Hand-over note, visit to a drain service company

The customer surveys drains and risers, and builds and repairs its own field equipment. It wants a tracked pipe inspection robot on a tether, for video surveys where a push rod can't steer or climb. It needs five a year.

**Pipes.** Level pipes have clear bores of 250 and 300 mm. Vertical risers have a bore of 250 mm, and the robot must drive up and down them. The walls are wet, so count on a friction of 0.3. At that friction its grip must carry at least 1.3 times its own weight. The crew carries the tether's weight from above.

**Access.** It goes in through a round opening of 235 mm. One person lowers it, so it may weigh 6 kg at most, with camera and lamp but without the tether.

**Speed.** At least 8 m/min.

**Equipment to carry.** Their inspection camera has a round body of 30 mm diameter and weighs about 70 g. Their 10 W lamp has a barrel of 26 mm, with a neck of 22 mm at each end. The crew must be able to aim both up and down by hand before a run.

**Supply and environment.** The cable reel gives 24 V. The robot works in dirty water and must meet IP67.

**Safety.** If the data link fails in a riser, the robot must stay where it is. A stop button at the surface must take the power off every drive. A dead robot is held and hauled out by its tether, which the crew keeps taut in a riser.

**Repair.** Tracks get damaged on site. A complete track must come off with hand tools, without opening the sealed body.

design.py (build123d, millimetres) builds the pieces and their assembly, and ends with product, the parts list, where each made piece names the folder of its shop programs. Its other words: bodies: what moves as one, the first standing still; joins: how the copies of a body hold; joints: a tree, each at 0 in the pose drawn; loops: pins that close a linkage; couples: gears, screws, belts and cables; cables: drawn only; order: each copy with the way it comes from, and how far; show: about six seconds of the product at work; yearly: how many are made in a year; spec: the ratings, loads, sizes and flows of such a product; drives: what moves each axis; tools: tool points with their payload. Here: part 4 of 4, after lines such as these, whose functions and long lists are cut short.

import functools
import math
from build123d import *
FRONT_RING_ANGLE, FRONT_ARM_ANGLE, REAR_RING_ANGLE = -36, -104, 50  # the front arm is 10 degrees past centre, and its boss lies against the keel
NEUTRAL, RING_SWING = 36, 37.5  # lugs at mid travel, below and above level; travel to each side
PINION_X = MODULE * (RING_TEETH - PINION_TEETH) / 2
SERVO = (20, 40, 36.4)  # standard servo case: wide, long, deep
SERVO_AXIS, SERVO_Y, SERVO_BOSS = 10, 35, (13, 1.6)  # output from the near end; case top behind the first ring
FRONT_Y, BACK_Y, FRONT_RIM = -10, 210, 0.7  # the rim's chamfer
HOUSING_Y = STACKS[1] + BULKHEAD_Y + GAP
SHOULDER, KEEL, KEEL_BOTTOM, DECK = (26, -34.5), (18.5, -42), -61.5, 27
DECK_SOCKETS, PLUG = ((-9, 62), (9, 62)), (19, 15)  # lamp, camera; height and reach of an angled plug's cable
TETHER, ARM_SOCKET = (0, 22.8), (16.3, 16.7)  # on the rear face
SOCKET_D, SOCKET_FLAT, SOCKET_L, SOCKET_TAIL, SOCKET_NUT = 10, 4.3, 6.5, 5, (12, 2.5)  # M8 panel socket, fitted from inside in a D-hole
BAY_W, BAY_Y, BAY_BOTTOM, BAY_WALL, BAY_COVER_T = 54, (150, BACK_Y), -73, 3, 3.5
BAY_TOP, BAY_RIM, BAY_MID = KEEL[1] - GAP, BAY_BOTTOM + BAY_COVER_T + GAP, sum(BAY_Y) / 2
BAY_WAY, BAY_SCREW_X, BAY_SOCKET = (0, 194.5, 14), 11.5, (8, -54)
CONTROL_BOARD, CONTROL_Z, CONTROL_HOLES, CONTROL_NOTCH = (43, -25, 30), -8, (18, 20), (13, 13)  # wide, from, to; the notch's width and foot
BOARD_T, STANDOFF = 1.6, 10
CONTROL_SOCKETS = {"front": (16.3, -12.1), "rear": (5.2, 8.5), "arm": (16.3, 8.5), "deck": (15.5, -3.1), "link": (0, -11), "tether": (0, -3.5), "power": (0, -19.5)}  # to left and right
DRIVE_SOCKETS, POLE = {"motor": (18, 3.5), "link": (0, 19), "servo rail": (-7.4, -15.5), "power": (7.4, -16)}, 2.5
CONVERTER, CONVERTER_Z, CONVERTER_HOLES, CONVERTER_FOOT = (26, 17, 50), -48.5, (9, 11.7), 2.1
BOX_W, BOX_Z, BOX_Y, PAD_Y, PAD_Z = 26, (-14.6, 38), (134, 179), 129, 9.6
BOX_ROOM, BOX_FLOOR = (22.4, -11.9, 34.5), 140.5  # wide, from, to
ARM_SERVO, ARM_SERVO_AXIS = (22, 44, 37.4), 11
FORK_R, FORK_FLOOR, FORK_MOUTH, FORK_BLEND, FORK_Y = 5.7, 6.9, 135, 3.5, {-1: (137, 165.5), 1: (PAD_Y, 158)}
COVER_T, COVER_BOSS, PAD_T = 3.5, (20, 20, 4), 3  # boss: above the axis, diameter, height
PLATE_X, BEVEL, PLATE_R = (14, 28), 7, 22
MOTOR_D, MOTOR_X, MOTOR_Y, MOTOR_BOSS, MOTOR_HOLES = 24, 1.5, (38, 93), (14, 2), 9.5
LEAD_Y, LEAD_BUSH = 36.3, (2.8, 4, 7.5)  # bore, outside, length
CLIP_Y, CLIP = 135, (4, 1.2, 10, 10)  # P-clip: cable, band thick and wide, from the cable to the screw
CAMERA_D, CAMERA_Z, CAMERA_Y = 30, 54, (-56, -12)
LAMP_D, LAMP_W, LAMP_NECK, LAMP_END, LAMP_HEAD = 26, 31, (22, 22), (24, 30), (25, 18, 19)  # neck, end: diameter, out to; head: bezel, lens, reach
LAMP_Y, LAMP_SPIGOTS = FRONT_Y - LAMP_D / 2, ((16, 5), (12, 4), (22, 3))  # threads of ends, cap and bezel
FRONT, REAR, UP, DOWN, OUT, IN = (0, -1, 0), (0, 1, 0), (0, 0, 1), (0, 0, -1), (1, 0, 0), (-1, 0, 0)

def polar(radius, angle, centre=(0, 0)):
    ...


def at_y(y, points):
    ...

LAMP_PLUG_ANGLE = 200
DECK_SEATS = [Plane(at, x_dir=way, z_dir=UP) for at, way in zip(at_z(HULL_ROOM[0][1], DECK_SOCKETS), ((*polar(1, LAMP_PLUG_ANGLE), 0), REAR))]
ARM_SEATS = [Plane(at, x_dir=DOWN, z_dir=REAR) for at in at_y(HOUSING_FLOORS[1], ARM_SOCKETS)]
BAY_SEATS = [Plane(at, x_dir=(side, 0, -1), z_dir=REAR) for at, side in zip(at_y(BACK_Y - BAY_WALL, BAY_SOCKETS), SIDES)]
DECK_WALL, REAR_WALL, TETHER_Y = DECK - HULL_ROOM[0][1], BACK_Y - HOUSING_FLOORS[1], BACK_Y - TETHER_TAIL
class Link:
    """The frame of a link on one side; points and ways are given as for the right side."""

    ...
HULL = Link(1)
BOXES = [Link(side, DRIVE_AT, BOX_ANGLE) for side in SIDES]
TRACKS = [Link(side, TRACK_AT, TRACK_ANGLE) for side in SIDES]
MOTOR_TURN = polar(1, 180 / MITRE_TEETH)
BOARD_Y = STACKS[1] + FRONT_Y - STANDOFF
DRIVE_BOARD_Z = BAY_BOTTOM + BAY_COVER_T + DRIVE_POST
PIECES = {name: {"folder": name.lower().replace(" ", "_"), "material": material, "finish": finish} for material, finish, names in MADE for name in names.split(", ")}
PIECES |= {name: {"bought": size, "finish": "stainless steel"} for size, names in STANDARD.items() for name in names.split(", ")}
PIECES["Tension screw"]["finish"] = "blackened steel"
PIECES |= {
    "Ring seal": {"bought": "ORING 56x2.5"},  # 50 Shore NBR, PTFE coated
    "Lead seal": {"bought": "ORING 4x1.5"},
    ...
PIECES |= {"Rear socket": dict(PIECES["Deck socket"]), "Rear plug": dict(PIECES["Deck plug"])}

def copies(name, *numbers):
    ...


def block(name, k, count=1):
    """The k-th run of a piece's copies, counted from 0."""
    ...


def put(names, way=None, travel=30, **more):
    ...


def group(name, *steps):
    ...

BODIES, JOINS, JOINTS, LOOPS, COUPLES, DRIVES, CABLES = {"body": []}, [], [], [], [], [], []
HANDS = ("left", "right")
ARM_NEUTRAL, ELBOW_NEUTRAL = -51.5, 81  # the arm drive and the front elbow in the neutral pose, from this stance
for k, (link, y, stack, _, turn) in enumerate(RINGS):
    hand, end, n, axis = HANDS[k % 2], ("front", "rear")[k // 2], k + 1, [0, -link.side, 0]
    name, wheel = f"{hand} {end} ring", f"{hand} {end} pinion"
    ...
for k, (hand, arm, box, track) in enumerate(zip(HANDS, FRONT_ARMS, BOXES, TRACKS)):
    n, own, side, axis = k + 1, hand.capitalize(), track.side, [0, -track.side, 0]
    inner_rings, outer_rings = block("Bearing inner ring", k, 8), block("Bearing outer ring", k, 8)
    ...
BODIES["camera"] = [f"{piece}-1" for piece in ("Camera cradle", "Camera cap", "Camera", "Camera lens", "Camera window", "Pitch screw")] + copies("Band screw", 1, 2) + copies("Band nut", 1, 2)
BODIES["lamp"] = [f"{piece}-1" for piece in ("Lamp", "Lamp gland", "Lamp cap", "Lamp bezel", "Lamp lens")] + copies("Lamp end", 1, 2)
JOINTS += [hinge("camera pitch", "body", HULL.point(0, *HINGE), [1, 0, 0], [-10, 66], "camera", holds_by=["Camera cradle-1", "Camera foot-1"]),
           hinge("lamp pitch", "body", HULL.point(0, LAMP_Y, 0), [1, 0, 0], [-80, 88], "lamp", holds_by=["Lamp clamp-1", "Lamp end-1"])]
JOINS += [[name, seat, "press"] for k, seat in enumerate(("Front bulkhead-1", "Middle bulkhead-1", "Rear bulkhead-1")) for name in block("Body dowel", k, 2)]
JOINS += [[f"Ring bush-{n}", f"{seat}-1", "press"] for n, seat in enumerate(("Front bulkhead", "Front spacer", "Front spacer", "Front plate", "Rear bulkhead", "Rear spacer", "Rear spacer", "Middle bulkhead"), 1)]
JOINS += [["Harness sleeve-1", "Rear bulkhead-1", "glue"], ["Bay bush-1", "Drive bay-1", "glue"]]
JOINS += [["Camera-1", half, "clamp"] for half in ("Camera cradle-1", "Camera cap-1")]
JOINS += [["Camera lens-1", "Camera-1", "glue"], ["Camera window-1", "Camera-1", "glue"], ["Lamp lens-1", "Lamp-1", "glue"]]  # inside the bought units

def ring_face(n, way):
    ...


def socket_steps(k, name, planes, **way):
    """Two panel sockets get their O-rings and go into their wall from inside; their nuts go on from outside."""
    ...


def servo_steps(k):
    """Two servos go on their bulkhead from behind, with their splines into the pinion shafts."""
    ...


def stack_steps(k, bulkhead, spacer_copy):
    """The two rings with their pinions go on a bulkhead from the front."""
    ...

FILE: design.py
def leg_steps(k):
    """One track with both its arms is built aside, then pinned to its two rings."""
    n, own, track, box = k + 1, HANDS[k].capitalize(), TRACKS[k], BOXES[k]
    out, inward, ahead = track.way(OUT), track.way(IN), (0, -track.side, 0)

    def one(piece, count=1):
        return block(piece, k, count)

    def bearing(*numbers):
        return [f"Bearing {ring_kind} ring-{8 * k + j}" for j in numbers for ring_kind in ("inner", "outer")]

    idlers = [group(f"idler {2 * k + j}", put(f"Idler wheel-{2 * k + j}"), put(f"Idler axle-{2 * k + j}", out, 35), put(bearing(2 * j + 3), inward, 18), put(bearing(2 * j + 4), out, 18),
                    put(f"Axle spacer-{5 * k + j + 1}", inward, 14), put(f"Axle spacer-{5 * k + j + 3}", out, 14)) for j in (1, 2)]
    return [
        group(f"motor {n}", put(one("Motor plate")), put(one("Track motor") + one("Motor shaft"), FRONT, 20), put(one("Motor screw", 2), REAR, 15), put(one("Mitre gear"), REAR, 12),
              put(one("Mitre set screw"), track.way((MOTOR_TURN[0], 0, MOTOR_TURN[1])), 6)),
        group(f"core {n}", put(one("Track core")), put(one("Sprocket seal") + one("Lead bush"), inward, 10), put(one("Gear gasket") + one("Lead seal"), inward, 10),
              put(one("Core dowel", 2), out, 36), put(one("Motor dowel", 2), inward, 8), put(f"@motor {n}", out, 30), put(one("Motor plate screw", 2), inward, 12)),
        *idlers,
        group(f"outer plate {n}", put(f"{own} outer plate-1"), put(bearing(2), inward, 10), put(bearing(4), inward, 10), put(block("Mount dowel", 2 * k + 1, 2), out, 8)),
        group(f"idler gear {n}", put(one("Idler gear")), put(one("Needle bearing"), out, 10)),
        group(f"rear arm {n}", put(f"{own} servo box-1"), put(one("Box seal"), FRONT, 6), put(one("Beam dowel", 2), FRONT, 10), put(one("Arm servo") + one("Arm servo output"), REAR, 50),
              put(one("Arm servo screw", 4), FRONT, 20),
              group(f"box cover {n}", put(one("Box cover")), put(one("Servo pad") + one("Box gasket"), FRONT, 6), put(one("Gland"), REAR, 10)),
              put(f"@box cover {n}", REAR, 10), put(one("Box cover screw", 2), REAR, 14),
              # the coupling's screw goes in slack, and is tightened once the pivot shaft is in
              put(one("Servo stub"), FRONT, 15), group(f"coupling {n}", put(one("Coupling")), put(one("Coupling screw"), out, 12)),
              put(f"@coupling {n}", FRONT, 12), group(f"beam {n}", put(one("Arm beam")), put(f"Outer bush-{2 * n}", FRONT, 8)), put(f"@beam {n}", FRONT, 20), put(one("Beam screw", 4), FRONT, 80)),
        group(f"front arm {n}", put(f"{own} front arm-1"), put(f"Inner bush-{2 * n - 1}", FRONT, 7), put(f"Inner bush-{2 * n}", REAR, 8)),
        group(f"cross shaft {n}", put(one("Cross shaft")), put(bearing(1), inward, 8)), group(f"sprocket shaft {n}", put(one("Sprocket shaft")), put(bearing(3), inward, 8)),
        group(f"leg {n}", put(f"{own} inner plate-1"), put(block("Mount dowel", 2 * k, 2), inward, 8), put(one("Gear pin"), out, 15), put(f"@cross shaft {n}", out, 15), put(f"@sprocket shaft {n}", out, 15),
              put(f"@idler gear {n}", out, 45), put(f"Belt skid-{2 * n - 1}", out, 10), put(f"@core {n}", out, 45), put(one("Lid screw", 3), out, 35),
              put(f"Mitre gear-{n + 2}", out, 18), put(one("Sprocket"), out, 32), put(f"Axle spacer-{5 * k + 1}", out, 12), put(f"@idler {2 * k + 1}", out, 45), put(f"@idler {2 * k + 2}", out, 45),
              put(one("Belt"), out, 40), put(one("Core gasket") + [f"Belt skid-{2 * n}"], out, 12), put(f"@outer plate {n}", out, 15), put(one("Core screw", 6), inward, 45), put(one("Tension screw", 2), FRONT, 16),
              put(one("Outlet seal"), inward, 5), put(one("Cable outlet") + one("Lead clip"), inward, 10), put(one("Axle plug", 2) + one("Mount plug") + one("Clip screw"), inward, 12),
              put(one("Nose washer", 2), FRONT, 16), put(one("Nose screw", 2), FRONT, 22),
              group(f"inner mount {n}", put(f"{own} inner mount-1"), put(one("Inner pin"), FRONT, 25)), put(f"@inner mount {n}", inward, 20), put(one("Inner ear screw", 2), inward, 16),
              group(f"outer mount {n}", put(f"{own} outer mount-1"), put(one("Pivot shaft"), REAR, 60), put(one("Cross pin", 2), track.way(UP), 16)),
              group(f"hung arm {n}", put(f"@outer mount {n}"), put(f"@rear arm {n}", REAR, 22), group(f"cheek {n}", put(one("Rear cheek")), put(f"Outer bush-{2 * n - 1}", REAR, 8)),
                    put(f"@cheek {n}", FRONT, 12), put(one("Rear cheek screw", 2), FRONT, 22)),
              put(f"@hung arm {n}", out, 40), put(one("Mount end screw", 2) + one("Outer ear screw", 2), out, 20),
              put(f"@front arm {n}", FRONT, 45), put(one("Pivot washer"), FRONT, 35), put(one("Pivot screw"), FRONT, 45)),
        put(f"@leg {n}", box.way(*at_y(0, [polar(-1, FORK_MOUTH)])), 70),
        put(one("Elbow washer"), ahead, 10), put(one("Elbow screw"), ahead, 30),
        put(one("Elbow pin"), FRONT, 35), put(one("Front cheek"), FRONT, 30), put(one("Front cheek screw", 2), FRONT, 35),
    ]


# Wiring: every lead ends in a keyed plug. The rear stack is tied without its servos, which leaves a way of 13 through the sleeve and 8 by 13 behind it. The plugs
# pass it one at a time, the widest first: the converter's (10.2 by 5.2), the link's (11 by 2.8), the tether's (8.8 by 4.2), then the four servos' (8.5 by 7.3 over
# the latch), while the rear servos and the housing lie beside it on their leads. The leads are then laid up into the slot, and the servos go in under them.
# All are plugged into the control board while it stands in the open on the rear unit, those of the hull and the front servos on their slack, and, once through
# the bay bush, into the drive board while the bay cover lies beside the bay.
# Service: a leg comes off with two plugs, its elbow screw and its pivot screw; a belt and its skids, once the mounts and the outer plate are off. With its cover
# off and its plugs drawn, two screws free the bay, and its bush slides out of the housing with it. That clears the rear keel screw; this, the two at the hull's
# rear flange and the two pivot screws free the control board and the converter. Each stack of rings stays tied.
ORDER = [
    *stack_steps(0, "Front bulkhead-1", "Front spacer-1"),
    group("front plate", put("Front plate-1"), put(block("Tip bush", 0, 2), REAR, 8), *ring_face(4, REAR)), put("@front plate", FRONT, 15), put(block("Front tie screw", 0, 3), FRONT, 50), *servo_steps(0),
    group("hull", put("Hull-1"), *socket_steps(0, "Deck socket", DECK_SEATS, path=[[0, 0, -10], [0, -30, 0]])),
    put("Hull gasket-1", REAR, 35), put("@hull", REAR, 35), put(copies("Flange screw", 1, 2), REAR, 20), put("Keel screw-1", FRONT, 20),
    group("middle bulkhead", put("Middle bulkhead-1"), put(block("Tip bush", 1, 2), REAR, 8), *ring_face(8, REAR), put(block("Body dowel", 1, 2), FRONT, 10), put("Hull gasket-2", FRONT, 10),
          put(block("Standoff", 0, 4), FRONT, 10), put("Servo supply-1", FRONT, 10), put(block("Supply screw", 0, 2), FRONT, 60), put("Control board-1", FRONT, 45), put(block("Board screw", 0, 4), FRONT, 10)),
    group("rear housing", put("Rear housing-1"), *socket_steps(1, "Arm socket", ARM_SEATS, way=FRONT, travel=40), put("Tether seal-1", REAR, 5), put("Tether socket-1", REAR, 12), put("Tether eye-1", REAR, 12)),
    group("rear unit", *stack_steps(1, "Rear bulkhead-1", "Rear spacer-1"), put("Harness sleeve-1", FRONT, 50), put("@middle bulkhead", FRONT, 15), put(block("Rear tie screw", 0, 3), FRONT, 50),
          *servo_steps(1), put("Housing gasket-1", REAR, 35), put("@rear housing", REAR, 35), put(copies("Flange screw", 3, 4, 5), REAR, 30)),
    put("@rear unit", REAR, 60), put(copies("Flange screw", 6, 7), FRONT, 20), put("Keel screw-2", REAR, 20),
    group("bay", put("Drive bay-1"), *socket_steps(2, "Rear socket", BAY_SEATS, path=[[0, -10, 0], [0, 0, -25]]), put("Bay bush-1", DOWN, 40), put("Saddle gasket-1", UP, 20)),
    put("@bay", DOWN, 20), put(block("Bay screw", 0, 2), DOWN, 35),
    group("bay cover", put("Bay cover-1"), put("Bay gasket-1", UP, 10), put("Drive board-1", UP, 10), put(block("Board screw", 1, 4), UP, 10)),
    put("@bay cover", DOWN, 15), put(block("Bay cover screw", 0, 4), DOWN, 12),
    *leg_steps(0), *leg_steps(1),
    put("Camera foot-1", FRONT, 15), put(block("Foot screw", 0, 2), FRONT, 20),
    put(BODIES["lamp"], FRONT, 20), put(block("Lamp clamp", 0, 2), FRONT, 35), put(block("Clamp screw", 0, 4), FRONT, 35),
    group("camera", put("Camera cradle-1"), put(["Camera-1", "Camera lens-1", "Camera window-1"], UP, 20), put("Camera cap-1", UP, 20), put(block("Band screw", 0, 2), UP, 20), put(block("Band nut", 0, 2), DOWN, 10)),
    put("@camera", FRONT, 25), put("Pitch screw-1", OUT, 20), put(block("Deck plug", 0, 2), UP, 12), put(block("Arm plug", 0, 2) + block("Rear plug", 0, 2), REAR, 12),
]

# Supply: 24 V, 14.3 A with all eight drives stalled, from the surface through the tether socket (16 A) to the drive board and its 15 A fuse.
# Drive rail, 24 V, 13.7 A, behind the stop switch on the drive board: the servos' converter, and two H-bridges, each with a rear socket and a two-core lead
#   to its motor. Each bridge holds its motor to 2 A, and the controller, which reads that current, lets a jammed track go after a second.
# Servo rail, 7.4 V, 35 A: the converter; six stalled servos (4.8 A each) take 28.8 A. The control board hands it to each through a fuse against shorts, a shunt
#   and a 6.5 A socket, with a pulse line; the servos have their own drivers and potentiometers, and the arm servos are reached through the arm sockets.
#   The controller reads all six currents, sets the bracing force by them, and eases a servo back to 1.6 A after ten seconds above that. If one still
#   averages over 2 A, its current monitor opens the stop loop by itself.
# Standing rail, 24 V, 0.6 A, ahead of the stop switch and through the link: lamp and camera through their fuses and the deck sockets, and a 5 V regulator for the
#   logic, so that neither a stop nor a dip of the servo rail resets it. One lead takes three pairs to the tether socket: stop loop, RS-485, and video with its own return.
# Halt: on command, or by its watchdog if the data stops, the controller brakes the tracks; the servos keep the grip, and their currents stay watched.
# Stop: the button at the surface opens the loop. That switches the drive rail off, and with it all eight drives, drops a relay which shorts both motors (as does
#   a loss of supply), cuts the six pulse lines and tells the controller. The legs go slack; in a vertical pipe the robot hangs by its eye on the tether, which is kept taut.
def run(d, *stations):
    """A cable through stations (body, link, point, way)."""
    CABLES.append({"d": d, "finish": "black rubber", "through": [[body, link.point(*at), link.way(way)] for body, link, at, way in stations]})


def fixed(link, *stations):
    return [("body", link, at, way) for at, way in stations]


def control_socket(name):
    x, z = CONTROL_SOCKETS[name]
    return x, BOARD_Y - BOARD_T - 4, CONTROL_Z + z


def drive_socket(name, shift=0):
    """Where a lead ends in its plug, and its way in: the two power plugs lie flat, the others stand."""
    (x, y), top = DRIVE_SOCKETS[name], DRIVE_BOARD_Z + BOARD_T
    return ((x + shift, BAY_MID + y + 8, top + 2.6), FRONT) if name in ("power", "servo rail") else ((x, BAY_MID + y, top + 4), DOWN)


def hairpin(start, end):
    """Forward from a point, about, and back to another."""
    y, across = min(start[1], end[1]), (end[0] - start[0], 0, end[2] - start[2])
    apex = (start[0] + across[0] / 2, y - math.hypot(*across) / 2, start[2] + across[2] / 2)
    return [((start[0], y, start[2]), FRONT), (apex, across), ((end[0], y, end[2]), REAR)]


def through_rings(x, z, socket_name):
    """The harness: from behind the rear servos' ears through the rings and the notch of the control board to a socket."""
    return [((x, HOUSING_Y + 4.5, z), FRONT), *hairpin((x, BOARD_Y, z), control_socket(socket_name))]


def down_to_bay(y, z, socket_name, shift=0):
    """Between the rear servos, and through the bay's roof to a socket."""
    return [((0, y, z), DOWN), ((0, y, SERVO_AXIS - SERVO[1] - 1), DOWN), ((0, y, BAY_TOP - BAY_WALL), DOWN), drive_socket(socket_name, shift)]


def backwards(stations):
    return [(at, tuple(-v for v in way)) for at, way in stations[::-1]]


PORT, LEAD_Z = Link(-1), SERVO_AXIS + 1.15
PLUG_Y, BAY_PLUG_Y, PLUG_Z = (seat + SOCKET_L + PLUG[0] for seat in (BACK_Y - REAR_WALL, BACK_Y - BAY_WALL, DECK - DECK_WALL))
for hand, hull, box, track in zip(HANDS, (PORT, HULL), BOXES, TRACKS):
    arm_body, track_body, lead_x = f"{hand} rear arm", f"{hand} track", -PLATE_X[1] - 3.2
    loop = [((54, 228, 6), (0, 1, -0.8)), ((48, 240, -18), (-0.5, 0.1, -1)), ((30, 236, -29), IN), ((ARM_SOCKET[0], PLUG_Y, ARM_SOCKET[1] - PLUG[1]), UP)]  # hangs behind the body, far from the pipe
    run(2.5, *[(arm_body, box, (0, y, COVER_BOSS[0]), REAR) for y in (BOX_FLOOR + ARM_SERVO[2], BOX_Y[1] + 20)], *fixed(hull, *loop))
    run(2.5, *fixed(hull, ((ARM_SOCKET[0], BACK_Y - REAR_WALL - SOCKET_TAIL, ARM_SOCKET[1]), FRONT), *through_rings(1.3, 14, "arm")))
    run(2.2, *fixed(hull, ((PINION_X, 202, LEAD_Z), FRONT), *through_rings(1.2, 11.6, "rear")))
    slack = [((15.5, 100, -8), DOWN), ((19.5, 88, -24), FRONT), ((21, 76, -12), UP), ((20, 88, -1), REAR)]  # lets the front unit come off with its leads plugged in
    run(2.2, *fixed(hull, ((PINION_X, 66, LEAD_Z), REAR), ((PINION_X, 78, LEAD_Z), REAR), *slack, (control_socket("front"), REAR)))
    slack = [((9, 70, 13), REAR), ((9, 86, 13), REAR), ((9, 96, 3), DOWN), ((10, 86, -7), FRONT), ((12, 77, -16), DOWN), ((13, 86, -25), REAR)]  # reaches the board before the hull is on
    run(2.2, *fixed(hull, ((*DECK_SOCKETS[1], DECK - DECK_WALL - SOCKET_TAIL), (0, 0.3, -1)), *slack, (control_socket("deck"), REAR)))
    run(2.6, (track_body, track, (lead_x, LEAD_Y, 0), OUT), (track_body, track, (MOTOR_X - 4, LEAD_Y, 0), OUT))
    run(3.5, *[(track_body, track, (lead_x, y, 0), REAR) for y in (LEAD_Y + 1, LEAD_Y + 20, CLIP_Y - CLIP[2], CLIP_Y + CLIP[2])],
        *fixed(hull, ((55, 248, -80), REAR), ((44, 259, -80), IN), ((33, 248, -78), (-0.1, -1, 0.3)), (*at_y(BAY_PLUG_Y, [polar(PLUG[1], -45, BAY_SOCKET)]), (-1, 0, 1))))
    slack = [((8, 172, BAY_SOCKET[1] + 3), FRONT), ((14.5, 165.5, BAY_SOCKET[1] + 3), OUT), ((21, 172, BAY_SOCKET[1] + 3), REAR)]  # lets the cover lie beside the bay
    run(2, *fixed(hull, ((BAY_SOCKET[0], BACK_Y - BAY_WALL - SOCKET_TAIL, BAY_SOCKET[1]), FRONT), *slack, drive_socket("motor")))
# lamp, camera
run(4, ("lamp", PORT, (LAMP_END[1] - 3, LAMP_Y, 0), OUT), *fixed(PORT, ((58, -21, 22), (0, 0.2, 1)), ((49, 3, 41.5), (-0.35, 1, 0.35)), ((40, 40, PLUG_Z - 0.5), (-0.4, 1, 0.08))),
    *fixed(HULL, ((*polar(PLUG[1], LAMP_PLUG_ANGLE, DECK_SOCKETS[0]), PLUG_Z), (*polar(-1, LAMP_PLUG_ANGLE), 0))))
# the camera's lead hangs in a bight on the right, with 50 of slack; its whole pitch takes 35
run(3.5, ("camera", HULL, (0, CAMERA_Y[1] + 8, CAMERA_Z), REAR),
    *fixed(HULL, ((19, 46, 66), (1, 0.8, 0)), ((31, 56, 50), (0.05, 0.25, -1)), ((30, 85, 31), REAR), ((19, 100, 38), (-1, 0, 0.8)), ((DECK_SOCKETS[1][0], DECK_SOCKETS[1][1] + PLUG[1], PLUG_Z), FRONT)))
# tether: stop loop, data and video; plus and minus, 1.5 mm2
run(2.2, *fixed(HULL, ((0, TETHER_Y, TETHER[1] + 4), FRONT), *through_rings(0, 16.2, "tether")))
for y, z, bend, shift in ((BAY_WAY[1] + 2, TETHER[1], 8.7, -POLE), (BAY_WAY[1] + 4.2, TETHER[1] - 2.5, 6.5, POLE)):
    run(2, *fixed(HULL, ((0, TETHER_Y, z), FRONT), ((0, TETHER_Y - bend, z - bend), DOWN), *down_to_bay(y, 0, "power", shift)))
# control board to drive board, pin to pin; drive board to converter, flat, 2 x 1.5 mm2; converter to control board, 2 x 4 mm2
run(2.6, *fixed(HULL, *backwards(through_rings(0, 7, "link"))[:-1], ((0, HOUSING_Y + 1, 7), REAR), *down_to_bay(BAY_WAY[1] - 4, -1, "link")))
CONVERTER_Y = BOARD_Y + STANDOFF - CONVERTER[2]
run(2.4, *fixed(HULL, *backwards(down_to_bay(BAY_WAY[1] - 1, 2, "servo rail")), *through_rings(0, 9.6, "link")[:2], ((0, 88, 9.6), FRONT), ((0, 78, -1), DOWN), ((0, 78, -24), DOWN),
                ((0, CONVERTER_Y - 9, CONVERTER_Z + 12), FRONT), ((0, CONVERTER_Y - 17, CONVERTER_Z + 4), DOWN), ((0, CONVERTER_Y - 9, CONVERTER_Z - 4), REAR), ((0, CONVERTER_Y, CONVERTER_Z - 4), REAR)))
for hull in (PORT, HULL):
    run(3.2, *fixed(hull, *hairpin((3.6, CONVERTER_Y, CONVERTER_Z - 5), (3.6, CONVERTER_Y, CONVERTER_Z + 15)), ((3.6, *control_socket("power")[1:]), REAR)))


# Stances as (front ring, rear ring, front elbow) from the folded one; the arm drive's angle follows from them. Torques are of front ring, rear ring and arm drive.
# Folded, the pipe's wall presses each front arm on the keel with about 40 N, and no drive bears more than 1 N m. Every move from or to it goes by way of
# RISING: as the front ring turns down, the arm's boss slides down the keel, which leads the front elbow through its dead centre.
FOLDED, RISING = (0, 0, 0), (-24, -19, 45)  # in a level 211 mm pipe; a pose that is only passed, in which the weight asks 1.3, 2.9 and 1.8 N m for a moment
NARROW = (-36, -10, 87)  # in a level 224 mm pipe: the weight asks 0.8, 1.3 and 1.1 N m
WIDE = (0, NEUTRAL - REAR_RING_ANGLE, ELBOW_NEUTRAL)  # the neutral pose, in a level 307 mm pipe
# In a vertical 242 mm pipe the arm drive presses each track out with 132 N at 1.5 N m, while the rings hold 2.9 and 1.3 N m.
# On wet pipe, at a friction of 0.3, that carries 79 N, 1.5 times the robot's weight.
BRACED = (-15, 23, 111)


def stance(angles, sprocket):
    values = dict(zip(("front ring", "rear ring", "front elbow", "sprocket"), (*angles, sprocket)))
    return {f"{hand} {joint}": value for hand in HANDS for joint, value in values.items()}


product = {
    "name": "Tracked pipe inspection robot",
    "yearly": 5,
    "pieces": PIECES,
    "bodies": BODIES,
    "joins": JOINS,
    "joints": JOINTS,
    "loops": LOOPS,
    "couples": COUPLES,
    "drives": DRIVES,
    "tools": [{"on": "Camera-1", "at": HULL.point(0, CAMERA_Y[0], CAMERA_Z), "payload_kg": 0}],  # it carries nothing but its camera and lamp
    "cables": CABLES,
    "order": ORDER,
    "show": [
        {"light": True, "seconds": 0.4},
        {"move": stance(FOLDED, 320), "seconds": 0.6, "steady": True},
        {"move": stance(RISING, 320), "seconds": 0.6},
        {"move": stance(NARROW, 320), "seconds": 0.6},
        {"move": stance(NARROW, 640), "seconds": 0.6, "steady": True},
        {"move": stance(WIDE, 640), "seconds": 0.8},
        {"move": stance(WIDE, 960), "seconds": 0.6, "steady": True},
        {"move": stance(BRACED, 960), "seconds": 0.9},
        {"move": stance(BRACED, 1280), "seconds": 0.6, "steady": True},
        {"move": stance(RISING, 1280), "seconds": 0.9},
        {"move": stance(FOLDED, 1280), "seconds": 0.6},
    ],
    "spec": {"grams": 5390, "volts": 24, "ip": 67,
             "loads": [{"joint": f"right {joint}", "newton_metres": torque} for joint, torque in (("front ring", 2.9), ("rear ring", 2.9), ("arm drive", 3.6), ("sprocket", 1.8))]},
}
